Our university's student robotics society races robotic fish in the pool and needs a new sprint machine for its student pilots.
The first must be in their hands this season, so we would rather race a plain design soon than a perfect one next year.

1. A battery-powered robotic fish, driven only by its tail fin, that swims a 50 m pool length in under 30 s.
2. Motor power 400 W, supply 22.2 V nominal. It must charge from our 25.2 V, 1.5 A charger without opening up the electronics.
3. At least ten sprints of 30 s on one charge.
4. It swims upright and level with its back at the surface, and floats there when stopped. We must be able to trim it at the poolside.
5. It holds a 2.5 m lane by itself, takes radio commands and has no line to shore.
6. Ready to swim, it weighs no more than 10 kg and fits our carrying case, 1,000 mm long, 450 mm high and 250 mm wide inside.
7. Electronics sealed to IP68, for a pool 3 m deep. The water is chlorinated; we rinse with fresh water afterwards.
8. A swimmer can cut the power from outside with one wet hand. No opening into the drive may admit a 12 mm fingertip.
9. The tail may beat while somebody holds the hull or it lies against the wall. Nothing may break.
10. Three tail amplitudes to choose from on training days, without new parts.
11. Batteries and electronics come out without dismantling the drive.
12. Two fish a year, at no more than €6,000 each in bought parts and outside work, the first within twelve weeks.

## Design

**Speed and weight**

Fifty metres in 30 s is 1.67 m/s. For a hull about 200 mm wide and 300 mm high the frontal area is about 0.051 m². At the surface it makes waves, so I allow a drag coefficient of 0.4: 0.5 × 1,000 × 0.051 × 0.4 × 1.67² is 28 N, or 47 W. If the fin turns half its power into thrust, the crank must deliver about 95 W. That is well within a 400 W motor, but the coefficient and the efficiency are both assumptions.

Weight decides the layout. A hull of this section and 580 mm length encloses about 20 litres. Sealed, it would have to weigh 20 kg to lie with its back at the surface, twice the limit. So I let the hull flood and keep only four tubes dry. The shell then carries no depth pressure and can be 3 mm thick.

The motor tube lies on the centre line, with three clear tubes round it at a radius of 66 mm. The side tubes reach 57 + 30 = 87 mm from the centre, which sets the 200 mm hull width. All four are 60 mm outside and share one bore, one O-ring size and one family of caps.

**A beating tail from a turning motor**

I estimate a reversing peak of 30 N m at the tail in a sprint, at 3.5 beats a second. A gear motor directly on the tail pivot would need that torque and would have to stop and restart its rotor seven times a second. A crank lets the motor run one way. Its pin, 20 mm off centre, carries a roller in a slideway on a 60 mm lever, so the tail swings asin(20/60) = 19.5° each way. At mid-stroke the torque is multiplied by three, and by more towards the ends.

The motor is a bought 360 KV outrunner on a 19:1 servo planetary gearbox. It gives 0.0265 × 19 × 0.8 × 17.5 A = 7 N m at the crank, and 10 N m at the 25 A limit, or 30 N m at the tail at mid-stroke. The sprint should take a mean of 5 N m, which at 3.5 turns a second is 110 W. A gearbox made for us would eat the budget; this one is rated at 15 N m.

The ends of the stroke are the hard case. There the crank is a toggle, and the water moving with the fin turns the tail whatever the current limit says. For a held hull I take 75 N m at the tail as the peak, still to be tested. It puts 75 / (0.060 × 0.943) = 1.33 kN on the roller. At that end of the stroke the load sits 53 mm behind the first crankshaft bearing, and the bearings are 42 mm apart, so they carry 3.0 and 1.7 kN against static ratings of 5.0 and 2.5.

The roller is bronze, in a hardened 420 slideway. The crank has three threaded holes at 16, 20 and 25 mm, which give 15.5°, 19.5° and 24.6°.

The tail arm is duplex 2205 plate, 12 mm thick with a neck 25 mm high. At the spar bolt the water's 408 N acts 135 mm further aft, giving 55 N m. The section left beside the 5.3 mm hole has a modulus of 19.7 × 12² / 6 = 473 mm³, so it bears 116 MPa. At the hole's edge I estimate 215 MPa. Plain 316 yields at 220 and would have almost no margin; the duplex yields at 450, a factor of 2.1.

These loads are for the middle hole. At the same beat the 25 mm hole would turn the water round (0.417 / 0.909) / (0.333 / 0.943) = 1.30 times as hard, with 97 N m at the tail. With the pin there the controller therefore beats at most 0.7 times as fast, or 2.45 times a second in a sprint. The peak goes with the square of the beat and falls to 97 × 0.49 = 48 N m, and the crank's torque stays within 1.25³ × 0.49 = 0.96 of the middle hole's. The students set the hole by radio; whenever the key has been pulled, the controller goes back to the slower beat.

The fin is 1.6 mm glass-epoxy sheet, clamped between printed root plates, and is its own spring. A hinge with a separate spring would add wear and a gap. The middle of the trailing edge lies 275 mm from the pivot, so a stiff blade would sweep 2 × 275 × 0.333 = 183 mm. At 3.5 Hz and 1.67 m/s the Strouhal number is 0.38, at the upper end of what swimming fins use.

**Where the water stops**

If the yoke ran dry, the swinging neck would need a bellows flexing at every beat. I let the yoke run wet and seal the turning shaft instead. At 3.5 turns a second its 20 mm track passes two standard lip seals at 0.22 m/s. The drive's wet metal is stainless, bronze or anodised aluminium.

The neck leaves through an open slot. A round barrel on the neck fills it at every angle, leaving about 3 mm at the outer face.

The motor and gearbox sit in an aluminium jacket, with heat-sink paste on both sides, which leads their heat to the wet tube. The motor controller's aluminium tray does the same into an aluminium cap. The other caps and the clear tubes are acrylic, so a leak can be seen.

Ten sprints at 400 W take 33 Wh, all that one 1.5 Ah pack holds, and its 15 A fuse would not carry the motor's 17.5 A. I use two packs in parallel, one in each side tube, which also balances the fish. A magnet key in the hull's side holds a reed switch closed; pulling its tab switches off both packs. An encoder on the crankshaft lets the controller vary the speed within a beat and so steer without a rudder.

**Two hulls a year**

A laminated or moulded shell needs tools that two fish a year would never repay, and they would take weeks of the season. The hull sections are nylon powder prints that lap, screw together and are taped over. Bulkheads and side trays are PETG prints. Most flat metal pieces are laser-cut, and round ones turned.

An 8 mm aluminium drive plate carries the bearing housing, the two pivot plates and four M5 tie rods. The hull's side bands and the bulkheads thread onto the rods and are drawn tight by nuts at the front.

The drive makes the tail heavy. The rear cone therefore has a double wall filled with 1.2 litres of poured foam, and more foam sits high under the back. Slotted steel plates under the lower band slide 15 mm either way for trim.

Leads leave the tubes through potted penetrators, and those between tubes meet in four differently keyed connectors. No wire crosses a moving joint. The drive is assembled first, then cone and transom, the bays, the loaded tubes, the covers and the fin. For service the nose and back come off, the connectors part, a keeper ring is unscrewed and each clear tube draws out forward.

**Check against the brief**

- 50 m in 30 s: to be tested.
- 400 W, 22.2 V: met by the motor's rating. Charging with the tubes shut: met, as 6 × 4.2 V is the charger's 25.2 V and its 1.5 A passes the 2 A fuse, though the nose must come off to reach the socket.
- Ten sprints: met; 66.6 Wh is twenty at full power.
- Floating and trim: to be tested. I expect 8.91 kg on 8.96 litres, a reserve of only 50 g, so a flooded tube will sink it. More foam would lift the back out of the water, so that stays open. Question to the society: may a flooded fish sink? The belly comes off to reach the trim plates.
- Lane and radio: to be tested; the aerial lies just under the back. The inertial sensor holds a heading, not a place in the lane, so its drift must stay under (2.5 − 0.2) / 2 = 1.15 m in 50 m.
- Mass: met at an estimated 8.9 kg with wiring, against 10, though over my own first budget of 7.5.
- Case: met, at 890 × 390 × 210 mm over fin and key tab, in 1,000 × 450 × 250.
- IP68 at 3 m: to be tested. Chlorinated water: to be tested too; the hardened 420 pits soonest, so the yoke is rinsed through the cone's vents after each swim, and a soaked sample must be checked before release.
- Cut-off by hand: to be tested with wet fingers; the key has a 14 mm tab to pull. Fingertip: met; the largest openings into the drive are the 7 mm vents.
- Held hull: to be tested. At the peak the arm has its factor of 2.1, but I estimate 165 MPa in the blade and 215 in its stiffening battens, above the 100 that the sheet endures wet. The controller therefore senses a held hull by itself, by a current above that of free swimming at the same beat, and eases the beat until the tail bears no more than the sprint's 30 N m, which is 215 × 30 / 75 = 86 MPa in the battens. I expect 60 N m at 3 beats a second, so this should be 3 × √(30 / 60) = 2.1 beats. The sensing is to be tried and that beat measured for each hole before the first sprint, which may end against the wall; it may slow the start.
- Three amplitudes: met but for fresh tape and threadlocker; fin, transom and cone come off to move the pin, and the widest swing beats at no more than 0.7 of the middle one's rate.
- Access: met for batteries, boards and motor controller, with fresh tape each time; missed for the crank's encoder, which sits inside the drive. Question to the society: may it stay there when the rest comes out?
- €6,000: not costed; quotes must be added up before release. Tool-free prints, laser-cut plates, a catalogue gear motor and one tube size serve it. Twelve weeks: to be tested; no tooling stands in the way, but delivery times must be asked with the quotes.

Next:

1. The society's answer on the encoder: holds up release, as a no would move it. A place outside the drive from which it can still read the crank would then have to be worked out; the model that follows doesn't have one.
2. Its answer on sinking: holds up release too, as a no would need more foam and a higher back.
3. The quotes with their delivery times, and the check of the soaked 420 sample: both hold up release.

design.py (build123d, millimetres) builds the pieces and their assembly, and ends with product, the parts list, where each made piece names the folder of its shop programs. Its other words: bodies: what moves as one, the first standing still; joins: how the copies of a body hold; joints: a tree, each at 0 in the pose drawn; loops: pins that close a linkage; couples: gears, screws, belts and cables; cables: drawn only; order: each copy with the way it comes from, and how far; show: about six seconds of the product at work; stands: false if it is held, hung or bolted down; along: threaded on before the wire is fixed; flexes: a piece that bends as the hinge; bends: pressed aside as the other moves; yearly: how many are made in a year; spec: the ratings, loads, sizes and flows of such a product; drives: what moves each axis; balances: it walks, flies, swims or balances; unit: two parts of one bought reducer or screw. Part 1 of 3:

FILE: design.py
"""Robotic sprint fish: a flooded, printed hull, four dry tubes, and one motor that swings a flexible fin by a crank and slideway."""

import functools
import math

from build123d import *


# ---- Hull. x runs to the nose; y and z count from the centre line, which lies AXIS_Z above the floor.
AXIS_Z = 195
REAR_X, CONE_X, BAY, TIP_X = 5, 110, 110, 585
NOSE_X = CONE_X + 3 * BAY
BAND_Z, SHELL_SEAM_X, BELLY_X = 80, 244, 154
SEAM, REVEAL = 0.6, 1.5  # gap between panels; groove under the back shell
WALL, LIP, LAP, GAP = 3, 2, 6, 0.3  # shell wall and lap joints
FULLNESS = 2.6  # of the cross-section, where 2 is an ellipse
HULL = (  # x, half width, half height
    (-5, 54, 73), (60, 78, 95), (110, 92, 111), (170, 98, 127), (230, 100, 138), (290, 100, 146), (345, 100, 150),
    (400, 100, 147), (447, 96, 137), (484, 78, 109), (527, 52, 68), (562, 28, 35), (579, 14, 17), (TIP_X, 4, 4))
BELLY = ((145, 52, 95), (183, 82, 113), (216, 94, 126), (282, 98, 141), (345, 98, 148), (400, 98, 145), (447, 94, 135))
BELLY_POST_X, BELLY_POST_D, BELLY_POST_H = 150, 10, 16
NUB_D, NUB_H, NUB_Z = 5, 7, 70
FLOAT_X, DRIVE_ROOM_X = 12, 54  # in the rear cone, the float chamber starts here, and the tunnel through it widens for the yoke
ARM_ROOM, DRIVE_ROOM, DRIVER_WAY = (70, 120, 10), (94, 120, 24), 9  # the tunnel's two sections, and its grooves to the cone's screws
CONE_VENT_XS, CONE_VENT_D = (48, 64), 7  # two chimneys from the tunnel's roof, up through the foam, the skin and the tape
TRANSOM_VENT_Y, TRANSOM_VENT_Z = 8, 68  # vent and drain the gap behind the transom
POUR_Y, POUR_Z, POUR_D = 60, 55, 18  # four holes let the powder out of that chamber and the foam in
DECK_Y = 52  # half width of the hatch under the back
SHELL_SCREW_Y, BOSS_D, BOSS_FLOOR, BOSS_BORE = 57, 11, 4, 6.5  # shell screws under the tape
BACK_SCREW_X, FRONT_SCREW_X = 125, 421
SEAM_SCREW_X = (SHELL_SEAM_X - BOSS_D / 2, SHELL_SEAM_X + BOSS_D / 2)
NOSE_SCREW_X, NOSE_SCREW_Y, NOSE_LUG = 447, 46, 13
VENT_X, VENT_D, DRAIN_X, DRAIN_D = 345, 4, (75, 75, 16), 20  # let the hull flood and drain
KEY_X, KEY_Z, KEY_FLOOR_Y, DIMPLE_D = 290, -36, 90, 30  # the magnet key lies in a dimple of the far side
KEY_D, KEY_H, KEY_BARB = 16, 6, 0.35  # its rubber jacket
KEY_TAB, KEY_TAB_WAIST, KEY_EYE = (14, 7, 14), 3, 4  # its pull tab lies along the flow; undercut for the fingers, with an eye for a cord
TRANSOM_LUG_H, TRANSOM_LUG_W, TRANSOM_LUG_Z = 10, 34, (22, 38, 63)  # foot of the ramp, its top, end of the lug
TRANSOM_SCREW_X = 0.5
NECK_SLOT, BARREL_R = (41, 33), 23  # clears the neck at the widest swing; a closed barrel on the neck leaves a steady gap of 3 at most

# ---- Frame
ROD_Y, ROD_Z, ROD_LENGTH, SLEEVE_D = 68, 70, 340, 13
BULKHEAD, WEB, COLLAR, SEAM_LIP_Y = 12, 6, 4.5, 91
BULKHEAD_Z = BAND_Z - WALL - GAP
TUBE_CIRCLE = 66  # the three clear tubes lie at 120 degrees round the motor tube
TUBE_Y, TUBE_Z = TUBE_CIRCLE * math.sin(math.radians(120)), TUBE_CIRCLE * math.cos(math.radians(120))
CRADLE_PLAY, WATER_WAY_D, WATER_WAY_Z, CENTRE_WAY_D, FRONT_WINDOW_D = 0.4, 26, -54, 50, 46
KEEPER_D, KEEPER_T, KEEPER_CIRCLE = 88, 2, 36
SHELF, VALVE_WAY = (38, 34, 9), (15, 16)  # on the front bulkhead, for two connectors; the notch in which the motor tube's valve core is drawn out
BALLAST, BALLAST_SLOT, BALLAST_PITCH = (70, 40, 2), 50, 20  # a plate is 0.4% of the weight; each stack slides 15 either way
BALLAST_XS, BALLAST_PLATES = (245, 390), (1, 3)  # the stack near the centre of buoyancy sets the weight, the forward one the pitch
FOAM_Y, FOAM_Z, FOAM, FOAM_LENGTHS = 59, 30, (53, 64), (66, 96)  # side blocks: middle, section, and length in two bays
BACK_FOAMS = ((213, 70, (98, 96, 41), 13), (317, 109, (64, 96, 23), 6))  # under the aft and fore back shells: front, underside, size, slope
BACK_RIB_Y = 25
AERIAL, AERIAL_Z, AERIAL_STRAP_Z, MAST_Z = (3, 14, 40), 104, 119, 125

# ---- Holes for metric screws and heat-set inserts
CLEAR = {2: 2.4, 3: 3.4, 4: 4.5, 5: 5.5, 6: 6.6}
PITCH = {2: 0.4, 3: 0.5, 4: 0.7, 5: 0.8, 6: 1, 7: 1, 8: 1.25, 10: 1.5}
INSERT_LENGTH = {3: 6, 4: 8}
PRESS, JOURNAL_FIT = 0.02, 0.006  # interference of a bearing in its seat (N7) and on its ground journal (k5)
SLIP, BOND, LEAD = 0.04, 0.02, 0.5  # play of spigots and pins; of bonded dowels; lead-in chamfer

# ---- Dry tubes and their caps
TUBE_OD, TUBE_ID, SIDE_TUBE, TOP_TUBE, MOTOR_TUBE = 60, 54, 260, 170, 265
SEAT_D, MOUTH_D, RAMP = 54.5, 55.6, (6.5, 8.5)  # bored into each end; the O-rings pass the screw holes in the wider mouth
PLUG_D, PLUG_NECK_D, PLUG_L, CAP_FLANGE, FRONT_FLANGE_D = SEAT_D - 0.2, MOUTH_D - 0.2, 20, 6, 64
CORD, GROOVE_D, GROOVE_W, GROOVES = 2.5, 50.5, 3.3, (9, 14.5)  # O-rings 50 x 2.5, squeezed by 20%, in silicone grease
RECESS_D, RECESS_Z, RETAINER_Z, RETAINER_THREAD = 44, 8, 4.5, 8.5
RETAINER_ANGLES = (0, 110, 250)  # uneven, so that each cap and each tube goes in one way round only
PRY_D, PRY_DEPTH, PRY_CIRCLE = 12, 2, 34  # two notches in each flange, for a screwdriver against the tube's end
PORT_D, PORT_CIRCLE, PORT_THREAD, PORT_HEAD, PORT_BORE = 10.2, 12, 20, 12, 7  # for M10 penetrators
PORT_LOW_HEAD, VALVE_CORE = 7, (13, 8, 16)  # the relief valve's core: diameter and height of its head, length of its stem
SIGNAL_PLUG, PHASE_PLUG = (10, 7, 9), (5.5, 13.5, 21)  # mated, inside the closing caps: height, width, length
STANDOFF, STANDOFF_AF, STANDOFF_STUD, STANDOFF_THREAD = 20, 7, 8, 9.2
TUBE_FRONT_X = NOSE_X - CAP_FLANGE
SIDE_TUBE_X, TOP_TUBE_X = TUBE_FRONT_X - SIDE_TUBE, TUBE_FRONT_X - TOP_TUBE
TRAY_W, TRAY_T, TRAY_Z, TRAY_TAB, TRAY_TAB_W = 42, 3, -15, 4, 10  # TRAY_Z: its upper face, from the tube's axis
SIDE_TRAY, HORN_T, HORN_Y = 211, 4, 15
TOP_TRAY, TOP_TRAY_T, TOP_TRAY_Z, TOP_TRAY_SLOT = 82, 8, -10, 9  # an aluminium fork, in heat-sink paste: it leads the motor controller's 8 W to its wet cap, at 3 K a watt
TOP_TRAY_FOOT, TOP_TRAY_SCREW_Z = (12, 24), TOP_TRAY_Z - TOP_TRAY_T / 2
CAPS = {  # ports, flange, and height of the tray's screw
    "wiring": (3, TUBE_OD, 0), "cooling": (2, TUBE_OD, TOP_TRAY_SCREW_Z), "front": (2, FRONT_FLANGE_D, None)}
PROBE, PROBE_Z = (3, 8, 12), -24.8  # on the rim of a cap, at the floor of each tube
BOARD, BOARD_AT, BOARD_LIFT, BOARD_HOLES = (90, 42, 1.6), 54, 4, (82, 34)
PACK, PACK_R, PACK_AT, PACK_STRAPS = (105, 35, 34), 2, 154, (134, 184)  # 6S, 1.5 Ah with its protection board: 267 Wh a litre
ESC, ESC_AT, ESC_STRAPS = (56, 30, 14), 54, (42, 66)
STRAP_W, STRAP_T = 10, 1.2
CONNECTOR_D, CONNECTOR_L, CONNECTOR_Y, CONNECTOR_XS = 16, 46, 9, (175, 466)  # two on the motor tube, under the back; two on the shelf, in the nose
CONNECTOR_Z = math.sqrt((TUBE_OD / 2 + CONNECTOR_D / 2) ** 2 - CONNECTOR_Y ** 2)
PACK_PLUGS = {"pack": (37, 0), "bus": (22, 0), "leak": (-32, 16.5), "link": (-21, 16.5)}  # alike on both boards
POWER_PLUGS = {**PACK_PLUGS, "feed": (-22, 0), "throttle": (-29, -16.5), "charge": (9, -16)}
CONTROL_PLUGS = {**PACK_PLUGS, "encoder": (-9, -16.5), "aerial": (15, -4), "pressure": (-29, -16.5)}

# ---- Drive
PLATE_T, PLATE_R = 8, 66
PLATE_WINDOW, PLATE_WINDOW_Y = (44, 16), 50
CONE_SCREW_Y, CONE_SCREW_Z, CONE_LUG = 38, 36, 8  # inside the cone, in reach from aft
HOUSING_X = CONE_X + PLATE_T
SPIGOT_D, SPIGOT_L, FLANGE_D, FLANGE_T, FLANGE_CIRCLE = 50, 11, 78, 6, 34.5
WAIST_L, TUBE_STOP = 11, 3  # between the flange and the motor tube, the housing is as slim as its spigot
PLUG_Z = FLANGE_T + WAIST_L + TUBE_STOP
PILOT_D, PILOT_L, PILOT_SCREW_Z = 44, 20, 14
HOUSING_L, READER_THREAD = PLUG_Z + PLUG_L + PILOT_L, 6
SEAL, SEAL_NOSE = (20, 42, 7), (17.7, 2.5)  # DIN 3760; two in a row with grease between them, each good for 5 m of water; their lead-in on the shaft
# 6004, 6903 and 608: bore, outside, width, inner ring. At the tail's peak they bear 3.0, 1.7 and 0.9 kN, of static ratings of 5.0, 2.5 and 1.3
CRANK_BEARING, SHAFT_BEARING, PIVOT_BEARING = (20, 42, 12, 27), (17, 30, 7, 21.2), (8, 22, 7, 12.5)
SEAL_SEAT, BEARING_GAP, PASSAGE_D, LAND_D, LAND_T = 2 * SEAL[2] + 0.3, 0.3, 30.5, 26, 3
CLIP_GROOVE_D, CLIP_GROOVE_W, CLIP_T = 44.5, 1.85, 1.75  # DIN 472, 42 x 1.75: it keeps the shaft in, and the seals stop on it
CLIP_Z = SEAL_SEAT - SPIGOT_L  # along the housing from its flange
BEARING_Z = (CLIP_Z + CLIP_GROOVE_W, HOUSING_L - LAND_T - SHAFT_BEARING[2])
CRANK_X, CRANK_T, CRANK_LOBE, CRANK_FILLET = 90, 15, 16, 7
THROWS, THROW_ANGLES = (20, 25, 16), (0, 180, 270)  # the pin stands in the first; 19.5, 24.6 and 15.5 degrees of swing
CLAMP, CLAMP_R, CLAMP_SCREW_Y, CLAMP_SLIT = (30, 21), 1.5, 14.5, 1.5  # its M6 screw grips the shaft with 30 N m and 4 kN
SHAFT_D, SHAFT_COLLAR_D, SHAFT_END_D, SHAFT_END_L = 15, 25, 12, 28  # the crank's seat and keyway pass clear through the seals' lips
SHAFT_STEP = HOUSING_X + HOUSING_L - CRANK_X
SHAFT_LAND = HOUSING_X + BEARING_Z[0] - CRANK_X
SHAFT_COLLAR_Z, SHAFT_COLLAR_T, SHAFT_SHOULDER = SHAFT_LAND + CRANK_BEARING[2], 3, HOUSING_X + BEARING_Z[1] - CRANK_X
# DIN 6885 A, by shaft: square, depth in the shaft and in the hub, length. The first clocks the clamped crank; the second's flanks bear 104 MPa at 15 N m
KEYS = {SHAFT_D: (5, 3, 2.3, 12), SHAFT_END_D: (4, 2.5, 1.8, 20)}
COUPLING_X, COUPLING_D, COUPLING_L, COUPLING_SCREWS = HOUSING_X + HOUSING_L + 6, 24, 46, (11, 35)
SHAFT_KEYS = ((CRANK_T / 2, SHAFT_D), (COUPLING_X + COUPLING_SCREWS[0] - CRANK_X, SHAFT_END_D))
MOUNT_X = HOUSING_X + HOUSING_L - PILOT_L
MOUNT_D, MOUNT_L, MOUNT_WALL, MOUNT_SLOT, MOUNT_SLOT_Z, MOUNT_SLOT_FLOOR = 50, 78, 5, 10, 28, 19
GEARBOX_X = MOUNT_X + MOUNT_L
GEARBOX_D, GEARBOX_L, GEARBOX_PILOT, GEARBOX_CIRCLE, GEARBOX_SHAFT, RATIO = 42, 55, 28, 17.5, 28, 19
MOTOR_BASE, MOTOR_L, BELL_D, TERMINALS = 7, 45, 40, (6, 11)
JACKET_D, JACKET_BORE, JACKET_SEAT = TUBE_ID - 0.3, GEARBOX_D + 0.1, 30  # both gaps are filled with heat-sink paste
GUARD_D, GUARD_L, GUARD_WALL = 46, MOTOR_L + 4, 2  # the jacket's closed end, over the bell
JACKET_SLOTS = {-1: (13, 19, MOTOR_BASE - 2.5), 1: (8, 23.2, MOTOR_BASE + 1)}  # above for the terminals, below for a lead and for leaked water: width, floor, end
ENCODER_D, ENCODER_T, READER_CIRCLE, READER_ANGLE = 22, 5, 17.5, 18
MOTOR_TUBE_X = HOUSING_X + PLUG_Z

# ---- Yoke and tail arm
PIVOT_X, LEVER = 20, 60
SLIDEWAY_X = PIVOT_X + LEVER
SWING = math.degrees(math.asin(THROWS[0] / LEVER))
SLIDEWAY, SLOT_W, SLOT_L = (77.8, 28, 12), 16.08, 67
SWIVEL_SCREW_AT, SWIVEL_SCREW_SUNK = (SLIDEWAY[0] + SLOT_L) / 4, 1
ROLLER_D, ROLLER_BORE, ROLLER_L, ROLLER_FLANGE_D, ROLLER_FLANGE_T, ROLLER_FLOAT = 16, 12.05, 16.5, 20, 1.5, 0.4
ROLLER_GROOVE_D, ROLLER_GROOVE_W, ROLLER_GROOVE_Z = 15.2, 1.1, 13.7  # DIN 471, 16 x 1
PIN_D, PIN_BORE, PIN_L, PIN_FLANGE_T, PIN_ROOT_R = 12, 8.2, 25, 2, 0.5  # an M8 screw presses its flange on the crank with 106 MPa, and the tail's peak adds 47
ARM_T, ARM_Z, FORK_Z, FORK_ROOT_Z, FORK_FLAT, POST_W = 12, 45.5, 40, 34, 14, 18
NECK_Z, TONGUE_X, TONGUE_Z, TONGUE_PLAY = 12.5, -85, 6, 0.4
TONGUE_SHOULDER_X, TONGUE_WAIST_X = -36, -55  # the tongue keeps the neck's full height past the spar bolt, then narrows
SWIVEL_PIN, BUSH = (6, 12), (6.06, 8, 6, 12)
PIVOT_PIN_D, PIVOT_PIN_L, PIVOT_PIN_DEPTH, PIVOT_COLLAR_D, PIVOT_COLLAR_T = 8, 12, 14, 11, 1
PIVOT_FLOAT = 0.1  # under each collar: the pins find their place before the compound sets, so the bearings are not pinched
PIVOT_PLATE_Z, PIVOT_PLATE_T, PIVOT_SEAT, PIVOT_LAND_D = 47.5, 8, 6 + PIVOT_FLOAT, 18
PIVOT_MID_Z = PIVOT_PLATE_Z + PIVOT_PLATE_T / 2
PIVOT_TAB_X, PIVOT_TAB_Y, PIVOT_ROOT_Y = -3, 14, 26
PIVOT_SCREW_Y, PIVOT_DOWEL_Y, DOWEL, DOWEL_DEPTH = 21, 11, (4, 16), 10
PIVOT_THREAD, TAB_THREAD = 10, 8
PIVOT_WINDOW_X, PIVOT_WINDOW = 66, (48, 18)

# ---- Neck and fin
NECK_X, NECK_H, NECK_R = -20, 30, 8
NECK_ROOF_X = NECK_X + 2  # the walls over and under the channel end bluntly, short of the sleeve's rounded end
NECK_W, FIN_T, BATTEN_T, ROOT_T, ROOT_LAND = 22, 1.6, 0.8, 5.5, 2  # thicknesses
FEATHER_Z, FEATHER_T = 55, 0.8  # from here the root plates thin out to their horns, which bend with the blade
FIN_ROOT, FIN_CROWN, FIN_TIP, FIN_EDGE_X = (-21, 16), (-255, AXIS_Z), (-305, 187), -255
FIN_LEAD = ((-150, 173), (-65, 105), FIN_ROOT)  # tangent arcs from the crown forward
FIN_TRAIL = ((-252, 70), (FIN_TIP[0] + 1, FIN_TIP[1] - 4))  # tangent arcs from the middle outward
ROOT_TRAIL = ((-130, 105), (-108, 0))
ROOT_FACE = ((-136, 150), (-72, 97), (-31, 16), (-122, 100), (-104, 0))  # the flat inside the bevels
SPAR_Z, SPAR_SHOULDER_X, SPAR_POINT_X = 15, -88, -108
FIN_BOLTS, SPAR_BOLT_X, FIN_DOWELS, FIN_HOLE, FIN_DOWEL_HOLE = ((-48, 45), (-78, 36)), -29, (-63, 40), 5.3, 3.2
FLEX, SPRINT_FLEX = 24, 10
BATTEN_X, BATTEN_W = -276, 26
BATTEN_ROOT_X = TONGUE_X - 2  # the battens run on under the root plates

# ---- Duct tape over the seams and the fin: outlines from the side; the far side is alike
TAPE, ADHESIVE = 0.3, 0.05
REAR_RING, FRONT_RING, STRIP_Z, NOSE_STRIP_Z, PATCH_Z, FAR = (90, 126), (415, 474), 14, 18, 68, 170
HULL_TAPES = {
    "front ring": ((402, FAR), (402, 76), (FRONT_RING[0], 74), (FRONT_RING[0], -100), (400, -102), (400, -FAR), (FRONT_RING[1], -FAR),
                   (FRONT_RING[1], 20), (467, 81), (484, 110), (484, FAR)),
    "rear ring": ((REAR_RING[0], PATCH_Z), (REAR_RING[0], -FAR), (CONE_X, -FAR), (CONE_X, -BAND_Z), (REAR_RING[1], -BAND_Z), (REAR_RING[1], PATCH_Z)),
    "nose strip": ((FRONT_RING[1], NOSE_STRIP_Z), (FRONT_RING[1], -NOSE_STRIP_Z), (TIP_X + 5, -NOSE_STRIP_Z), (TIP_X + 5, NOSE_STRIP_Z)),
    "side strip": ((REAR_RING[1], STRIP_Z), (REAR_RING[1], -STRIP_Z), (FRONT_RING[0], -STRIP_Z), (FRONT_RING[0], STRIP_Z)),
    "back patch": ((9, FAR), (9, 72), (72, 91), (73, PATCH_Z), (190, PATCH_Z), (191, 101), (214, 104), (212, FAR)),
    "cone patch": ((14, -39), (14, -FAR), (REAR_RING[0], -FAR), (REAR_RING[0], -70), (82, -60), (51, -53), (52, -41)),
    "back strap": ((234, FAR), (234, STRIP_Z), (270, STRIP_Z), (270, 42), (299, 44), (299, 83), (268, 84), (268, FAR)),
    "aft belly strap": ((219, -24), (219, -FAR), (254, -FAR), (254, -78), (283, -78), (283, -42), (250, -42), (250, -24)),
    "fore belly strap": ((349, -19), (349, -FAR), (383, -FAR), (383, -19))}
ROOT_TAPE_X = -118
BLADE_TAPE = ((-236, -6), (-227, -41), (-177, -21), (-168, -25), (-169, -45), (-129, -58), (ROOT_TAPE_X - 2, -42), (ROOT_TAPE_X - 2, 58), (-170, 42), (-165, 21))
ROOT_TAPE = ((ROOT_TAPE_X, -42), (-87, -53), (-83, -22), (-112, -3), (-112, 3), (-84, 21), (-97, 43), (ROOT_TAPE_X, 45))
TIP_TAPE = ((-294, 183), (-264, 150), (-254, 157), (-212, 133), (-204, 154), (-213, 160), (-212, 172), (-260, 194), (-272, 186), (-280, 192))

LOW, HIGH = (Align.CENTER, Align.CENTER, Align.MIN), (Align.CENTER, Align.CENTER, Align.MAX)
SIDES = (-1, 1)


# ---------------------------------------------------------------- sketches and bodies that several pieces share

def outline(points, plane=Plane.XZ):
    """A closed polygon on a plane."""
    return plane * Face(Wire.make_polygon([Vector(*p) for p in points]))


def block(x0, x1, z0, z1, y0=-FAR, y1=FAR):
    return Solid.make_box(x1 - x0, y1 - y0, z1 - z0, Plane((x0, y0, z0)))


def across(x):
    """The plane square to the fish at x, with y and z as its axes."""
    return Plane.YZ.offset(x)


def facing(point, way):
    """A place on a face whose normal is way."""
    return Plane(point, z_dir=way).location


def radial(radius, z, *angles):
    """Places round a cylinder, each facing outward."""
    return [Rot(0, 0, angle) * Pos(radius, 0, z) * Rot(0, 90, 0) for angle in angles]


def turned(points):
    """The solid of a profile of radii and heights."""
    with BuildPart() as solid:
        revolve(outline(points), Axis.Z)
    return solid.part


def drilled(d, depth):
    """A blind hole with its drill point, entering at the origin."""
    return turned([(0, 1), (d / 2, 1), (d / 2, -depth), (0, -depth - 0.3 * d)])


def tapped(d, depth):
    """A blind thread at its major diameter, with the tap drill going three pitches deeper."""
    core, deep = (d - PITCH[d]) / 2, depth + 3 * PITCH[d]
    return turned([(0, 1), (d / 2, 1), (d / 2, -depth), (core, -depth), (core, -deep), (0, -deep - 0.6 * core)])


@functools.cache
def stations(rows, offset):
    """Sections (x, half width, half height) on smooth curves through the rows, offset from the skin; closer toward the front."""
    steps = [math.hypot(b[0] - a[0], b[2] - a[2]) for a, b in zip(rows, rows[1:])]
    rates = [[(v - u) / h for u, v in zip(a, b)] for a, b, h in zip(rows, rows[1:], steps)]
    slopes = [rates[0], *([2 * p * q / (p + q) if p * q > 0 else 0 for p, q in zip(a, b)] for a, b in zip(rates, rates[1:])), rates[-1]]
    found, count = [], 2 * len(rows)
    for i in range(count + 1):
        s, k = sum(steps) * (1 - (1 - i / count) ** 1.35), 0
        while k < len(steps) - 1 and s > steps[k]:
            s, k = s - steps[k], k + 1
        t, h = s / steps[k], steps[k]
        ends = list(zip(rows[k], rows[k + 1], slopes[k], slopes[k + 1]))
        x, wide, high = ((1 + 2 * t) * (1 - t) ** 2 * a + t * (1 - t) ** 2 * h * p + t * t * (3 - 2 * t) * b + t * t * (t - 1) * h * q for a, b, p, q in ends)
        dx, dw, dh = (6 * t * (t - 1) * (a - b) / h + (3 * t - 1) * (t - 1) * p + t * (3 * t - 2) * q for a, b, p, q in ends)
        shift = -offset * dh / math.hypot(dx, dh)
        wide += offset * math.hypot(1, dw / dx) + shift * dw / dx
        if offset >= 0 or wide > 6:
            found.append((x + shift, wide, high + offset * dx / math.hypot(dx, dh)))
    return found


@functools.cache
def skin(offset=0, rows=HULL):
    """The solid inside the skin, or inside a surface offset from it."""
    turns = [math.radians(15 * k + 52.5) for k in range(24)]
    reach = [(abs(math.cos(t)) ** FULLNESS + abs(math.sin(t)) ** FULLNESS) ** (-1 / FULLNESS) for t in turns]
    ovals = [[(x, wide * r * math.cos(t), high * r * math.sin(t)) for t, r in zip(turns, reach)] for x, wide, high in stations(rows, offset)]
    return Solid.make_loft([Wire([Edge.make_spline(oval, periodic=True, parameters=list(range(25)))]) for oval in ovals])


def inside_hull(x):
    """The cross-section of a wall that slips into the hull at x."""
    return (skin(-WALL - GAP) & block(x, x + 1, -FAR, FAR)).faces().sort_by(Axis.X)[0]


def waterplane(offset):
    """The hull's outline from above."""
    side = [(x, wide) for x, wide, _ in stations(HULL, offset)]
    with BuildSketch() as plan:
        with BuildLine():
            Spline(*side)
            Spline(*[(x, -y) for x, y in side])
            for x, y in (side[0], side[-1]):
                Line((x, y), (x, -y))
        make_face()
    return plan.sketch


# ---------------------------------------------------------------- hull

def cone_vents(wall=0):
    with BuildPart() as vents:
        with Locations(*[(x, 0) for x in CONE_VENT_XS]):
            Cylinder(CONE_VENT_D / 2 + wall, FAR, align=LOW)
    return vents.part


def drive_room(wall):
    """The tunnel that the fork and crank work in; it opens out behind the transom."""
    with BuildPart() as room:
        for x, (wide, high, corner) in ((0, ARM_ROOM), (DRIVE_ROOM_X - wall, DRIVE_ROOM)):
            with BuildSketch(across(x)):
                RectangleRounded(wide + 2 * wall, high + 2 * wall, corner + wall)
            extrude(amount=CONE_X + 1 - x)
        with BuildSketch(across(0)):
            with GridLocations(0, 2 * CONE_SCREW_Z, 1, 2):
                SlotCenterToCenter(2 * CONE_SCREW_Y, DRIVER_WAY + 2 * wall)
        extrude(amount=DRIVE_ROOM_X)
        add(block(0, FLOAT_X + wall, -FAR, FAR))
    return room.part


@functools.cache
def make_float_filling():
    """Closed-cell foam, poured between the two walls of the rear cone; it bears the drive's weight in water"""
    with BuildPart() as filling:
        add(block(REAR_X, CONE_X - WALL, -FAR, FAR))
        add(skin(-WALL), mode=Mode.INTERSECT)
        add(drive_room(LIP), mode=Mode.SUBTRACT)
        add(cone_vents(LIP), mode=Mode.SUBTRACT)
        with BuildSketch(across(CONE_X)):
            with GridLocations(2 * POUR_Y, 2 * POUR_Z, 2, 2):
                Circle(POUR_D / 2)
        extrude(amount=-WALL)
    return filling.part


def make_rear_cone():
    with BuildPart() as cone:
        add(block(REAR_X, CONE_X, -FAR, FAR))
        add(skin(), mode=Mode.INTERSECT)
        add(drive_room(0) & skin(-WALL), mode=Mode.SUBTRACT)
        add(cone_vents(), mode=Mode.SUBTRACT)
        with BuildSketch(across(CONE_X)):  # lugs for the screws into the drive plate
            for y, z in CONE_SCREWS:
                SlotCenterPoint((y + math.copysign(BOSS_D / 2, y), z), (y, z), BOSS_D + 2)
            with Locations(*CONE_SCREWS):
                Circle(CLEAR[4] / 2, mode=Mode.SUBTRACT)
        extrude(amount=-CONE_LUG)
        add(make_float_filling(), mode=Mode.SUBTRACT)
    return cone.part


def make_transom():
    foot, top, end = TRANSOM_LUG_Z
    with BuildPart() as transom:
        extrude(inside_hull(REAR_X), amount=WALL, dir=(1, 0, 0))
        with BuildSketch(across(REAR_X)):  # nubs at the top and bottom
            with GridLocations(0, 2 * NUB_Z, 1, 2):
                Circle(NUB_D / 2)
        extrude(amount=-NUB_H)
        for side in SIDES:  # lugs over the ends of the pivot plates
            lug = [(REAR_X, foot), (REAR_X - TRANSOM_LUG_H, top), (REAR_X - TRANSOM_LUG_H, end), (REAR_X, end)]
            extrude(outline([(x, side * z) for x, z in lug]), amount=TRANSOM_LUG_W / 2, both=True)
            with Locations((PIVOT_TAB_X, 0, side * PIVOT_MID_Z)):
                Box(2 * TRANSOM_LUG_H, 2 * PIVOT_TAB_Y + GAP, PIVOT_PLATE_T + GAP, align=(Align.MIN, Align.CENTER, Align.CENTER), mode=Mode.SUBTRACT)
        with Locations(*TRANSOM_SCREWS):
            CounterSinkHole(CLEAR[3] / 2, 6.72 / 2, WALL + 1, 90)
        with BuildSketch(across(REAR_X)):  # the neck swings in this slot
            RectangleRounded(*NECK_SLOT, 1.5)
            with GridLocations(2 * TRANSOM_VENT_Y, 2 * TRANSOM_VENT_Z, 2, 2):
                Circle(VENT_D / 2)
        extrude(amount=WALL, mode=Mode.SUBTRACT)
    return transom.part


def band_blank(bay, way, bosses):
    """One bay of the side band above (way 1) or below (-1) the centre line, with its deck or floor and the sleeves for two tie rods."""
    x0 = CONE_X + bay * BAY
    first = x0 + (PLATE_T if bay == 0 else 0)
    last = x0 + BAY - (BULKHEAD if bay == 2 else WEB)
    with BuildPart() as room:
        add(block(x0 - 1, x0 + BAY + 1, *sorted((-way, way * (BAND_Z - WALL)))))
        add(skin(-WALL), mode=Mode.INTERSECT)
        with BuildSketch(across(first)):
            with Locations(*[(side * ROD_Y, way * ROD_Z) for side in SIDES]):
                Circle(SLEEVE_D / 2)
                with Locations((0, way * SLEEVE_D / 2)):
                    Rectangle(SLEEVE_D, SLEEVE_D)
        extrude(amount=last - first, mode=Mode.SUBTRACT)
        with Locations(*[(x, y, way * BAND_Z) for x, y in bosses]):  # for the shells' inserts
            Box(BOSS_D + 1, BOSS_D, 2 * INSERT_LENGTH[3] + 2, mode=Mode.SUBTRACT)
    with BuildPart() as band:
        add(block(x0, x0 + BAY - SEAM, *sorted((0, way * BAND_Z))))
        add(skin(), mode=Mode.INTERSECT)
        add(room.part, mode=Mode.SUBTRACT)
        with BuildSketch(across(first)):
            with Locations(*[(side * ROD_Y, way * ROD_Z) for side in SIDES]):
                Circle(CLEAR[5] / 2)
        extrude(amount=last - first, mode=Mode.SUBTRACT)
        with Locations(*[(x, y, way * BAND_Z) for x, y in bosses]):
            Cylinder(4 / 2, 2 * INSERT_LENGTH[3] + 2, mode=Mode.SUBTRACT)
    return band.part


def in_bay(bay, screws):
    return [(x, y) for x, y in screws if (x - CONE_X) // BAY == bay]


@functools.cache
def left_panel(bay):
    with BuildPart() as panel:
        add(band_blank(bay, 1, in_bay(bay, BACK_SCREWS)))
        add(block(0, TIP_X, -1, FAR, DECK_Y - 1, FAR), mode=Mode.INTERSECT)
    return panel.part


def make_upper_panel(bay, side):
    """Side 1 is the fish's left, the far one."""
    with BuildPart() as panel:
        add(left_panel(bay))
        if side < 0:
            mirror(about=Plane.XZ, mode=Mode.REPLACE)
    return panel.part


def key_barb(play=0):
    """Radius and height along the ramp that holds the magnet key in, and lets it go under a finger's pull."""
    return [(KEY_D / 2 + KEY_BARB + play, 2 + play), (KEY_D / 2 + play, 2 + KEY_BARB + play)]


def make_lower_band(bay):
    x0 = CONE_X + bay * BAY
    with BuildPart() as rebate:
        add(block(x0, x0 + BAY, 0, LAP + 1))
        add(skin(-WALL - GAP), mode=Mode.SUBTRACT)
    with BuildPart() as lip:  # laps inside the upper panels
        add(block(x0 + BULKHEAD + 1, x0 + BAY - BULKHEAD - 1, -ROD_Z + SLEEVE_D, LAP))
        add(skin(-WALL / 2), mode=Mode.INTERSECT)
        extrude(waterplane(-WALL - GAP - LIP), amount=BAND_Z, both=True, mode=Mode.SUBTRACT)
        add(rebate.part, mode=Mode.SUBTRACT)
    with BuildPart() as band:
        add(band_blank(bay, -1, in_bay(bay, BELLY_SCREWS)))
        add(lip.part)
        with BuildSketch(Plane.XY.offset(-BAND_Z)):  # drains into the belly
            with Locations((x0 + DRAIN_X[bay], 0)):
                Circle(DRAIN_D / 2)
        extrude(amount=WALL, mode=Mode.SUBTRACT)
        if bay == 1:  # dimple and socket of the magnet key
            place, r, rim = facing((KEY_X, KEY_FLOOR_Y, KEY_Z), (0, 1, 0)), KEY_D / 2, DIMPLE_D / 2
            with BuildPart():
                add(place * turned([(0, -LIP), (r + WALL, -LIP), (r + WALL, WALL), (rim + WALL + LIP, 10), (0, 10)]))
                add(skin(-WALL / 2), mode=Mode.INTERSECT)
            add(place * turned([(0, 0), (r + KEY_BARB + 0.1, 0), *key_barb(0.1), (r + 0.1, KEY_H - 1.5), (rim, 10), (0, 10)]), mode=Mode.SUBTRACT)
        if bay > 0:  # bosses for the ballast's inserts
            with Locations(*[(x, y, -BAND_Z) for x, y in in_bay(bay, BALLAST_BOLTS)]):
                Cylinder(BOSS_D / 2, INSERT_LENGTH[4] + 1, align=LOW)
                Cylinder(5 / 2, INSERT_LENGTH[4] + 1, align=LOW, mode=Mode.SUBTRACT)
    return band.part


def make_shell(way, fore):
    """The aft or fore section of the back (way 1) or of the belly (-1)."""
    rows = HULL if way > 0 else BELLY
    x0, x1 = (SHELL_SEAM_X, NOSE_X - SEAM) if fore else (CONE_X + GAP if way > 0 else BELLY_X, SHELL_SEAM_X)
    screws = [(x, y) for x, y in (BACK_SCREWS if way > 0 else BELLY_SCREWS) if x0 < x < x1 and y]
    heights = sorted((way * BAND_Z, way * FAR))
    closed = way < 0 and not fore
    with BuildPart() as room:
        add(block(x0 + (WALL if closed else -1), x1 + 1, -FAR, FAR))
        with BuildSketch():  # screw bosses, each with a web to the wall
            for x, y in screws:
                with Locations((x, y)):
                    Rectangle(BOSS_D, BOSS_D)
                with Locations((x, 1.5 * y)):
                    Rectangle(WALL, abs(y))
        extrude(amount=2 * FAR, both=True, mode=Mode.SUBTRACT)
        if way > 0:  # two ribs for the foam, which lifts off with this shell
            front, underside, *_ = BACK_FOAMS[fore]
            edge = [(front + x, underside + z) for x, z in back_foam_top(fore)]
            for side in SIDES:
                rib = outline([*edge, *[(x, FAR) for x, _ in reversed(edge)]], Plane.XZ.offset(side * BACK_RIB_Y))
                extrude(rib, amount=WALL / 2, both=True, mode=Mode.SUBTRACT)
        add(skin(-WALL, rows), mode=Mode.INTERSECT)
    with BuildPart() as shell:
        add(block(x0, x1, *heights))
        add(skin(0, rows), mode=Mode.INTERSECT)
        add(room.part, mode=Mode.SUBTRACT)
        if fore:
            with BuildPart(mode=Mode.PRIVATE) as rebate:
                add(block(x0 - LAP - 1, x0, -FAR, FAR))
                add(skin(-WALL - GAP, rows), mode=Mode.SUBTRACT)
            with BuildPart():  # laps inside the aft section
                add(block(x0 - LAP, x0 + LAP, *heights, 2 - DECK_Y, DECK_Y - 2))
                add(skin(-WALL / 2, rows), mode=Mode.INTERSECT)
                add(skin(-WALL - GAP - LIP, rows), mode=Mode.SUBTRACT)
                add(rebate.part, mode=Mode.SUBTRACT)
            screws.append((VENT_X, 0))
        if way > 0:
            with BuildPart(mode=Mode.SUBTRACT):  # the groove along the lower edge
                add(block(x0 - 1, x1 + 1, BAND_Z - 1, BAND_Z + REVEAL))
                add(skin(-1), mode=Mode.SUBTRACT)
        if closed:
            with Locations((BELLY_POST_X, 0, -BAND_Z)):
                Cylinder(BELLY_POST_D / 2, BELLY_POST_H, align=HIGH)
                Cylinder(CLEAR[3] / 2, BELLY_POST_H, align=HIGH, mode=Mode.SUBTRACT)
        for x, y in screws:
            with Locations(facing((x, y, way * FAR), (0, 0, way))):
                if y:
                    CounterBoreHole(CLEAR[3] / 2, BOSS_BORE / 2, FAR - BAND_Z - BOSS_FLOOR, FAR - BAND_Z)
                else:
                    Hole(VENT_D / 2, FAR - BAND_Z)
    return shell.part


def make_nose_half():
    """The upper half; turned over, it is the lower one."""
    with BuildPart() as room:
        add(block(NOSE_X - 1, TIP_X, -1, FAR))
        add(skin(-WALL), mode=Mode.INTERSECT)
        with Locations(*[(NOSE_SCREW_X - 1, side * NOSE_SCREW_Y, BULKHEAD_Z) for side in SIDES]):  # screw bosses
            Box(NOSE_LUG + 3, BOSS_D, BAND_Z, align=LOW, mode=Mode.SUBTRACT)
    with BuildPart() as rebate:
        add(block(NOSE_X - 1, TIP_X, -LAP - 1, 0))
        add(skin(-WALL - GAP), mode=Mode.SUBTRACT)
    with BuildPart() as lip:  # on one side; it laps inside the other half
        add(block(NOSE_X, TIP_X - 35, -LAP, LAP, 0, FAR))
        add(skin(-WALL / 2), mode=Mode.INTERSECT)
        add(skin(-WALL - GAP - LIP), mode=Mode.SUBTRACT)
        add(rebate.part, mode=Mode.SUBTRACT)
    with BuildPart() as nose:
        add(block(NOSE_X, TIP_X + 1, 0, FAR))
        add(skin(), mode=Mode.INTERSECT)
        add(room.part, mode=Mode.SUBTRACT)
        add(lip.part)
        with Locations(*[(NOSE_SCREW_X, side * NOSE_SCREW_Y, FAR) for side in SIDES]):
            CounterBoreHole(CLEAR[3] / 2, BOSS_BORE / 2, FAR - BULKHEAD_Z - BOSS_FLOOR, FAR - BULKHEAD_Z)
    return nose.part


def make_hull_tape(name):
    """A length of tape as it lies on the hull."""
    def covered(offset):
        with BuildPart() as solid:
            if "belly" in name:
                add(block(CONE_X, NOSE_X, -BAND_Z - offset, 0))
                add(skin(offset), mode=Mode.INTERSECT)
                with BuildPart():
                    add(block(BELLY_X, NOSE_X, -FAR, -BAND_Z - offset))
                    add(skin(offset, BELLY), mode=Mode.INTERSECT)
            else:
                add(skin(offset))
        return solid.part

    with BuildPart() as tape:
        extrude(outline(HULL_TAPES[name], Plane.XZ.offset(FAR)), amount=FAR if name == "side strip" else 2 * FAR, dir=(0, 1, 0))
        add(covered(ADHESIVE + TAPE), mode=Mode.INTERSECT)
        add(covered(ADHESIVE), mode=Mode.SUBTRACT)
        if name == "back patch":
            add(cone_vents(0.5), mode=Mode.SUBTRACT)
    return tape.part


# ---------------------------------------------------------------- frame

def cradle(start):
    """The hole for a dry tube, with notches that let its three retaining screws pass."""
    with BuildSketch() as hole:
        Circle(TUBE_OD / 2 + CRADLE_PLAY)
        with Locations(*[Rot(0, 0, start + angle) * Pos(TUBE_OD / 2, 0) for angle in RETAINER_ANGLES]):
            Rectangle(4.6, 7)
    return hole.sketch


def make_bulkhead(bay):
    """It closes the front of that bay."""
    front = bay == 2
    x0 = CONE_X + (bay + 1) * BAY - (BULKHEAD if front else WEB)
    with BuildPart() as bulkhead:
        with BuildSketch(across(x0)):
            Rectangle(2 * FAR, 2 * BULKHEAD_Z)
            with Locations((0, TUBE_CIRCLE)):
                Circle(TUBE_OD / 2 + 8)
        extrude(amount=BULKHEAD)
        extrude(inside_hull(NOSE_X if front else x0), amount=2 * BULKHEAD, both=True, mode=Mode.INTERSECT)
        if front:
            with BuildSketch(across(NOSE_X)):  # seats for the flanges of the front caps
                with Locations(*TUBES):
                    Circle(FRONT_FLANGE_D / 2 + 0.5)
            extrude(amount=-CAP_FLANGE, mode=Mode.SUBTRACT)
            for way in SIDES:  # lugs for the nose halves
                with Locations(*[facing((NOSE_SCREW_X, side * NOSE_SCREW_Y, way * BULKHEAD_Z), (0, 0, way)) for side in SIDES]):
                    Box(NOSE_LUG + 1, BOSS_D, 10, align=HIGH)
                    Hole(4 / 2, 10)
            with Locations((NOSE_X, 0, -CONNECTOR_D / 2)):
                Box(*SHELF, align=(Align.MIN, Align.CENTER, Align.MAX))
            r, deep = VALVE_WAY[0] / 2, VALVE_WAY[1]
            with Locations(facing((x0, *port(6, 2)), (1, 0, 0))):
                add(turned([(0, 0), (r, 0), (r, deep), (0, deep + 1.2 * r)]), mode=Mode.SUBTRACT)
        else:
            with BuildSketch(across(x0 + WEB)):  # leaves collars round the tubes, and two lips that back the panels' seam
                Rectangle(2 * FAR, 2 * FAR)
                with Locations(*[(side * (FAR / 2 + SEAM_LIP_Y), 0) for side in SIDES]):
                    Rectangle(FAR, BAND_Z, mode=Mode.SUBTRACT)
                with Locations((0, 0), *TUBES):
                    Circle(TUBE_OD / 2 + COLLAR, mode=Mode.SUBTRACT)
                with Locations(*RODS):
                    Circle(SLEEVE_D / 2 + GAP)
            extrude(amount=BULKHEAD, mode=Mode.SUBTRACT)
        if bay == 1:  # mast for the aerial
            add(block(x0, x0 + WEB, TUBE_CIRCLE, MAST_Z, -AERIAL[1] / 2, AERIAL[1] / 2))
        with BuildSketch(across(x0)):
            with Locations(*TUBES):
                add(cradle(90))
            if front:
                Circle(CENTRE_WAY_D / 2)
                with Locations((0, -CONNECTOR_D / 2)):
                    Rectangle(CENTRE_WAY_D, CENTRE_WAY_D / 2, align=(Align.CENTER, Align.MAX), mode=Mode.SUBTRACT)
                with PolarLocations(KEEPER_CIRCLE, 3, -90):
                    Circle(4 / 2)
            else:
                add(cradle(-90))
            with Locations(*RODS):
                Circle(CLEAR[5] / 2)
            with Locations((0, WATER_WAY_Z - 3 * front)):  # these let the water through
                Circle(WATER_WAY_D / 2)
            with Locations(*[(side * FOAM_Y, FOAM_Z) for side in SIDES]):
                Circle((FRONT_WINDOW_D if front else WATER_WAY_D) / 2)
        extrude(amount=BULKHEAD, mode=Mode.SUBTRACT)
    return bulkhead.part


def make_keeper():
    with BuildPart() as keeper:
        with BuildSketch():
            Circle(KEEPER_D / 2)
            Circle(CENTRE_WAY_D / 2, mode=Mode.SUBTRACT)
            with PolarLocations(KEEPER_CIRCLE, 3, 180):
                Circle(CLEAR[3] / 2, mode=Mode.SUBTRACT)
        extrude(amount=KEEPER_T)
    return keeper.part


def make_ballast():
    with BuildPart() as plate:
        with BuildSketch():
            RectangleRounded(*BALLAST[:2], 5)
            SlotCenterToCenter(BALLAST_SLOT, CLEAR[4], mode=Mode.SUBTRACT)
        extrude(amount=BALLAST[2])
    return plate.part


def make_foam(length):
    with BuildPart() as foam:
        Box(length, *FOAM, align=(Align.MAX, Align.CENTER, Align.CENTER))
    return foam.part


def back_foam_top(fore):
    """It follows the rise of the back."""
    *_, (length, _, high), slope = BACK_FOAMS[fore]
    rise = length / 2 * math.tan(math.radians(slope))
    return [(0, high + rise), (-length, high - rise)]


def make_back_foam(fore):
    length, wide, _ = BACK_FOAMS[fore][2]
    with BuildPart() as foam:
        extrude(outline([(-length, 0), (0, 0), *back_foam_top(fore)]), amount=wide / 2, both=True)
    return foam.part


# ---------------------------------------------------------------- dry tubes

def plug_profile(z):
    """Radius and height along a plug that starts at z: the neck for its screws, two O-ring grooves, then a lead-in."""
    r, neck = PLUG_D / 2, PLUG_NECK_D / 2
    cut = [p for g in GROOVES for p in ((r, z + g), (GROOVE_D / 2, z + g), (GROOVE_D / 2, z + g + GROOVE_W), (r, z + g + GROOVE_W))]
    return [(neck, z), (neck, z + RAMP[0]), (r, z + RAMP[1]), *cut, (r, z + PLUG_L - 1), (r - 0.5, z + PLUG_L)]


def make_cap(kind):
    """The wiring and cooling caps carry a tray; the front cap has a wider flange, which the keeper clamps."""
    ports, flange, tray_screw = CAPS[kind]
    r = flange / 2
    with BuildPart() as cap:
        revolve(outline([(0, -CAP_FLANGE), (r - 1, -CAP_FLANGE), (r, 1 - CAP_FLANGE), (r, 0), *plug_profile(0),
                         (RECESS_D / 2, PLUG_L), (RECESS_D / 2, RECESS_Z), (0, RECESS_Z)]), Axis.Z)
        with Locations(*port_places(ports)):
            Hole(PORT_D / 2, CAP_FLANGE + PLUG_L)
        with Locations(*radial(PLUG_NECK_D / 2, RETAINER_Z, *RETAINER_ANGLES)):
            add(tapped(3, RETAINER_THREAD), mode=Mode.SUBTRACT)
        with Locations(*PRY_NOTCHES):
            Cylinder(PRY_D / 2, PRY_DEPTH, align=HIGH, mode=Mode.SUBTRACT)
        if tray_screw is not None:
            with Locations((tray_screw, 0, RECESS_Z)):
                add(tapped(4, STANDOFF_THREAD), mode=Mode.SUBTRACT)
    return cap.part


def port_places(ports):
    """On the cap's outer face, looking out."""
    return [Rot(0, 0, 60 + 240 * k / (ports - 1)) * Pos(PORT_CIRCLE, 0, -CAP_FLANGE) * Rot(180, 0, 0) for k in range(ports)]


def make_tube(length):
    mouth, seat = MOUTH_D / 2, SEAT_D / 2
    end = [(TUBE_OD / 2, 0), (mouth + 0.3, 0), (mouth, 0.3), (mouth, RAMP[0]), (seat, RAMP[1]), (seat, PLUG_L + 1), (TUBE_ID / 2, PLUG_L + 1)]
    with BuildPart() as tube:
        revolve(outline([*end, *[(r, length - z) for r, z in reversed(end)]]), Axis.Z)
        with Locations(*retainer_places(length)):
            Hole(CLEAR[3] / 2, 4)
    return tube.part


def retainer_places(length):
    return [place for z in (RETAINER_Z, length - RETAINER_Z) for place in radial(TUBE_OD / 2, z, *RETAINER_ANGLES)]


def make_side_tray():
    """x runs forward from the standoff, on the tube's axis."""
    with BuildPart() as tray:
        with BuildSketch(Plane.XY.offset(TRAY_Z)):
            with Locations((SIDE_TRAY / 2, 0)):
                Rectangle(SIDE_TRAY, TRAY_W)
            with Locations(*[(x, side * (PACK[1] + TRAY_W) / 2) for x in PACK_STRAPS for side in SIDES]):
                Rectangle(STRAP_W + 1, TRAY_W, mode=Mode.SUBTRACT)
        extrude(amount=-TRAY_T)
        with BuildSketch(across(0)):
            Circle(TRAY_TAB_W / 2)
            Rectangle(TRAY_TAB_W, -TRAY_Z, align=(Align.CENTER, Align.MAX))
            Circle(CLEAR[4] / 2, mode=Mode.SUBTRACT)
        extrude(amount=TRAY_TAB)
        extrude(outline([(TRAY_TAB, TRAY_Z), (2 * TRAY_TAB, TRAY_Z), (TRAY_TAB, TRAY_Z + 2 * TRAY_TAB)]), amount=TRAY_TAB_W / 2, both=True)
        with Locations((BOARD_AT, 0, TRAY_Z + BOARD_LIFT)):
            with GridLocations(*BOARD_HOLES, 2, 2):
                Cylinder(3.5, BOARD_LIFT, align=HIGH)
                Hole(2.3 / 2, BOARD_LIFT + TRAY_T)
        with BuildSketch(across(SIDE_TRAY)):  # two horns that centre the free end in the tube, and stop the pack
            with Locations((0, TRAY_Z - TRAY_T)):
                Rectangle(TUBE_ID, TUBE_ID, align=(Align.CENTER, Align.MIN))
            Rectangle(2 * HORN_Y, TUBE_ID + 2 * TRAY_W, mode=Mode.SUBTRACT)
        extrude(amount=-HORN_T)
        with BuildSketch(across(0)):  # the whole is trimmed to the bore
            Circle(TUBE_ID / 2 - CRADLE_PLAY)
        extrude(amount=SIDE_TRAY, mode=Mode.INTERSECT)
    return tray.part


def top_tray_outline():
    """x runs forward from the floor of the cap's recess; the slot lets a key reach the screw in its foot."""
    foot, narrow, wide = TOP_TRAY_FOOT[0], TOP_TRAY_FOOT[1] / 2, ESC[1] / 2
    slot = TOP_TRAY_SLOT / 2
    with BuildSketch() as fork:
        Polygon(*both_halves([(foot, slot), (TOP_TRAY, slot), (TOP_TRAY, wide), (foot + 7, wide), (foot + 1, narrow), (0, narrow)]), align=None)
    return fork.sketch


def make_top_tray():
    with BuildPart() as tray:
        extrude(Pos(0, 0, TOP_TRAY_Z) * top_tray_outline(), amount=TOP_TRAY_T, dir=(0, 0, -1))
        with Locations(TOP_TRAY_SCREW):
            Hole(CLEAR[4] / 2, TOP_TRAY_FOOT[0])
    return tray.part


def make_board():
    with BuildPart() as board:
        with BuildSketch():
            RectangleRounded(*BOARD[:2], 2)
            with GridLocations(*BOARD_HOLES, 2, 2):
                Circle(3.2 / 2, mode=Mode.SUBTRACT)
        extrude(amount=BOARD[2])
    return board.part

# ---------------------------------------------------------------- drive

def drive_plate_outline():
    """Its x and y are the fish's y and z."""
    with BuildSketch() as blank:
        Circle(PLATE_R)
        for side in SIDES:
            SlotCenterPoint((0, 0), (side * ROD_Y, ROD_Z), SLEEVE_D)
        fillet([v for v in blank.vertices() if abs(math.hypot(v.X, v.Y) - PLATE_R) < 0.01 and abs(v.Y) > 1], 12)
        with Locations(*[(side * PLATE_WINDOW_Y, 0) for side in SIDES]):
            SlotOverall(*PLATE_WINDOW, rotation=90, mode=Mode.SUBTRACT)
    return blank.sketch


def make_drive_plate():
    with BuildPart() as plate:
        extrude(drive_plate_outline(), amount=PLATE_T)
        with Locations((0, 0, PLATE_T)):
            CounterSinkHole(SPIGOT_D / 2, SPIGOT_D / 2 + LEAD, PLATE_T, 90)
            for d, places in ((5, RODS), (4, FLANGE_SCREWS + CONE_SCREWS), (DOWEL[0], PIVOT_DOWELS), (CLEAR[4], PIVOT_SCREWS)):
                with Locations(*places):
                    Hole(d / 2)
    return plate.part


def make_bearing_housing():
    """The shaft goes in from aft with both its bearings, and the circlip and the seals follow it into the same bore."""
    spigot, pilot, wide, seat, passage = (SPIGOT_D - SLIP) / 2, (PILOT_D - SLIP) / 2, CRANK_BEARING[1] / 2, SHAFT_BEARING[1] / 2, PASSAGE_D / 2
    floor, land = BEARING_Z[0] + CRANK_BEARING[2] + BEARING_GAP, HOUSING_L - LAND_T
    outside = [(spigot - 1, -SPIGOT_L), (spigot, 1 - SPIGOT_L), (spigot, 0), (FLANGE_D / 2, 0), (FLANGE_D / 2, FLANGE_T), (SPIGOT_D / 2, FLANGE_T),
               (SPIGOT_D / 2, FLANGE_T + WAIST_L), (TUBE_OD / 2, FLANGE_T + WAIST_L), (TUBE_OD / 2, PLUG_Z), *plug_profile(PLUG_Z),
               (pilot, PLUG_Z + PLUG_L), (pilot, HOUSING_L - LEAD), (pilot - LEAD, HOUSING_L)]
    inside = [(LAND_D / 2, HOUSING_L), (LAND_D / 2, land), (seat, land), (seat, BEARING_Z[1]), (passage, BEARING_Z[1] - 1), (passage, floor + LEAD),
              (passage + LEAD, floor), (wide, floor), (wide, BEARING_Z[0]), (CLIP_GROOVE_D / 2, BEARING_Z[0]), (CLIP_GROOVE_D / 2, CLIP_Z), (wide, CLIP_Z),
              (wide, 1 - SPIGOT_L), (wide + 0.35, -SPIGOT_L)]
    with BuildPart() as housing:
        revolve(outline(outside + inside), Axis.Z)
        with Locations((0, 0, FLANGE_T)):
            with PolarLocations(FLANGE_CIRCLE, 4, 45):
                Hole(CLEAR[4] / 2, FLANGE_T)
        with Locations(*HOUSING_SCREWS):
            add(tapped(3, RETAINER_THREAD), mode=Mode.SUBTRACT)
        with Locations(*PILOT_SCREWS):
            Hole(3 / 2, PILOT_D / 2 - seat + 1)
        with Locations(*[(x, y, HOUSING_L) for x, y in READER_SCREWS]):
            add(tapped(2, READER_THREAD), mode=Mode.SUBTRACT)
    return housing.part


def key_seat(d, z):
    """The floor of a keyway on the +x side of a shaft."""
    return Plane((d / 2 - KEYS[d][1], 0, z), x_dir=(0, 0, 1), z_dir=(1, 0, 0)).location


def make_crankshaft():
    """From aft: the crank's seat and shoulder, the seals' lead-in and track, the two journals with their shoulders, and the coupling's seat."""
    seat, track, collar, end, length = SHAFT_D / 2, SEAL[0] / 2, SHAFT_COLLAR_D / 2, SHAFT_END_D / 2, SHAFT_STEP + SHAFT_END_L
    aft, fore = ((bore + JOURNAL_FIT) / 2 for bore, *_ in (CRANK_BEARING, SHAFT_BEARING))
    with BuildPart() as shaft:
        revolve(outline([(0, 0), (seat - 0.4, 0), (seat, 0.8), (seat, CRANK_T), (SEAL_NOSE[0] / 2, CRANK_T), (track, CRANK_T + SEAL_NOSE[1]),
                         (track, SHAFT_LAND - 1), (aft, SHAFT_LAND), (aft, SHAFT_COLLAR_Z), (collar, SHAFT_COLLAR_Z), (collar, SHAFT_COLLAR_Z + SHAFT_COLLAR_T),
                         (track, SHAFT_COLLAR_Z + 2 * SHAFT_COLLAR_T), (track, SHAFT_SHOULDER), (fore, SHAFT_SHOULDER), (fore, SHAFT_STEP - 0.5),
                         (fore - 0.3, SHAFT_STEP), (end, SHAFT_STEP), (end, length - 0.5), (end - 0.5, length), (0, length)]), Axis.Z)
        for z, d in SHAFT_KEYS:
            add(key_seat(d, z) * make_key(d), mode=Mode.SUBTRACT)
    return shaft.part


def make_coupling():
    r, bore, (key, _, hub, _) = COUPLING_D / 2, SHAFT_END_D / 2, KEYS[SHAFT_END_D]
    with BuildPart() as coupling:
        revolve(outline([(bore + 0.5, 0), (r - 0.5, 0), (r, 0.5), (r, COUPLING_L - 0.5), (r - 0.5, COUPLING_L), (bore + 0.5, COUPLING_L),
                         (bore, COUPLING_L - 0.5), (bore, 0.5)]), Axis.Z)
        Box(bore + hub, key, COUPLING_L, align=(Align.MIN, Align.CENTER, Align.MIN), mode=Mode.SUBTRACT)
        with Locations(*[place for z in COUPLING_SCREWS for place in radial(r, z, 0)]):
            Cylinder(4 / 2, r - bore, align=HIGH, mode=Mode.SUBTRACT)
    return coupling.part


def mount_slot():
    """For the set screws' key and the encoder's cable."""
    with BuildSketch(Plane((MOUNT_SLOT_FLOOR, 0, (MOUNT_SLOT_Z + MOUNT_L) / 2), x_dir=(0, 0, 1), z_dir=(1, 0, 0))) as slot:
        SlotCenterToCenter(MOUNT_L - MOUNT_SLOT_Z, MOUNT_SLOT)
    return slot.sketch


def make_motor_mount():
    r, bore, pilot = MOUNT_D / 2, PILOT_D / 2, GEARBOX_PILOT / 2
    with BuildPart() as mount:
        revolve(outline([(bore + 0.5, 0), (r, 0), (r, MOUNT_L - 1), (r - 1, MOUNT_L), (pilot + 0.3, MOUNT_L), (pilot, MOUNT_L - 0.3),
                         (pilot, MOUNT_L - MOUNT_WALL), (bore, MOUNT_L - MOUNT_WALL), (bore, 0.5)]), Axis.Z)
        with Locations((0, 0, MOUNT_L)):
            with PolarLocations(GEARBOX_CIRCLE, 4, 45):
                Hole(CLEAR[4] / 2, MOUNT_WALL)
        with Locations(*MOUNT_SCREWS):
            Hole(CLEAR[3] / 2, 4)
        extrude(mount_slot(), amount=r, mode=Mode.SUBTRACT)
    return mount.part


def jacket_slot(side):
    wide, floor, end = JACKET_SLOTS[side]
    with BuildSketch(Plane((side * floor, 0, (end - JACKET_SEAT) / 2), x_dir=(0, 0, 1), z_dir=(side, 0, 0))) as slot:
        SlotCenterToCenter(end + JACKET_SEAT, wide)
    return slot.sketch


def make_motor_jacket():
    """Leads the heat of the motor's base and of the gearbox to the wet tube, and shuts the bell off from the wires. z = 0 is the motor's base."""
    r, bore, guard = JACKET_D / 2, JACKET_BORE / 2, GUARD_D / 2
    with BuildPart() as jacket:
        revolve(outline([(bore + 0.5, -JACKET_SEAT), (r - 0.5, -JACKET_SEAT), (r, 0.5 - JACKET_SEAT), (r, MOTOR_BASE - 1), (r - 1, MOTOR_BASE), (guard, MOTOR_BASE),
                         (guard, GUARD_L - 1), (guard - 1, GUARD_L), (0, GUARD_L), (0, GUARD_L - GUARD_WALL), (bore, GUARD_L - GUARD_WALL),
                         (bore, 0.5 - JACKET_SEAT)]), Axis.Z)
        for side in SIDES:
            extrude(jacket_slot(side), amount=r, mode=Mode.SUBTRACT)
        with Locations(JACKET_SCREW):
            Hole(4 / 2, r - bore + 1)
    return jacket.part


def crank_outline():
    """A lobe for each throw, and the lug of the clamp."""
    with BuildSketch() as web:
        for throw, angle in zip(THROWS, THROW_ANGLES):
            with Locations(Rot(0, 0, angle) * Pos(throw / 2, 0)):
                SlotCenterToCenter(throw, CRANK_LOBE)
        Rectangle(*CLAMP, align=(Align.CENTER, Align.MIN))
        fillet([v for v in web.vertices() if abs(abs(v.X) - CRANK_LOBE / 2) + abs(v.Y + CRANK_LOBE / 2) < 0.01], CRANK_FILLET)
        fillet([v for v in web.vertices() if abs(abs(v.X) - CLAMP[0] / 2) < 0.01 and v.Y > 0], CLAMP_R)
    return web.sketch


def make_crank():
    """It is pushed against the shaft's shoulder, and its slit hub is drawn shut."""
    key, _, hub, _ = KEYS[SHAFT_D]
    with BuildPart() as crank:
        extrude(crank_outline(), amount=CRANK_T)
        with Locations((0, 0, CRANK_T)):
            CounterSinkHole(SHAFT_D / 2, SHAFT_D / 2 + LEAD, CRANK_T, 90)
            with Locations(*THROW_HOLES):
                Hole(8 / 2)
        Box(SHAFT_D / 2 + hub, key, CRANK_T, align=(Align.MAX, Align.CENTER, Align.MIN), mode=Mode.SUBTRACT)
        with Locations(CLAMP_SCREW):
            Hole(6 / 2, CLAMP[0])
            Hole(CLEAR[6] / 2, CLAMP[0] / 2)
        Box(CLAMP_SLIT, CLAMP[1], CRANK_T, align=(Align.CENTER, Align.MIN, Align.MIN), mode=Mode.SUBTRACT)
    return crank.part


def make_crank_pin():
    """A hardened sleeve; its flange stands on the crank at z = 0."""
    r, bore, flange = PIN_D / 2, PIN_BORE / 2, CRANK_LOBE / 2
    with BuildPart() as pin:
        revolve(outline([(bore, 0), (flange, 0), (flange, PIN_FLANGE_T), (r, PIN_FLANGE_T), (r, PIN_L - 0.5), (r - 0.2, PIN_L), (bore, PIN_L)]), Axis.Z)
        fillet(pin.edges().filter_by(GeomType.CIRCLE).group_by(Axis.Z)[1].sort_by(SortBy.RADIUS)[0], PIN_ROOT_R)
    return pin.part


def make_roller():
    r, bore, flange, groove = ROLLER_D / 2, ROLLER_BORE / 2, ROLLER_FLANGE_D / 2, ROLLER_GROOVE_D / 2
    with BuildPart() as roller:
        revolve(outline([(bore + LEAD, 0), (flange, 0), (flange, ROLLER_FLANGE_T), (r, ROLLER_FLANGE_T), (r, ROLLER_GROOVE_Z), (groove, ROLLER_GROOVE_Z),
                         (groove, ROLLER_GROOVE_Z + ROLLER_GROOVE_W), (r, ROLLER_GROOVE_Z + ROLLER_GROOVE_W), (r, ROLLER_L - 0.4), (r - 0.4, ROLLER_L),
                         (bore + 0.2, ROLLER_L), (bore, ROLLER_L - 0.2), (bore, LEAD)]), Axis.Z)
    return roller.part
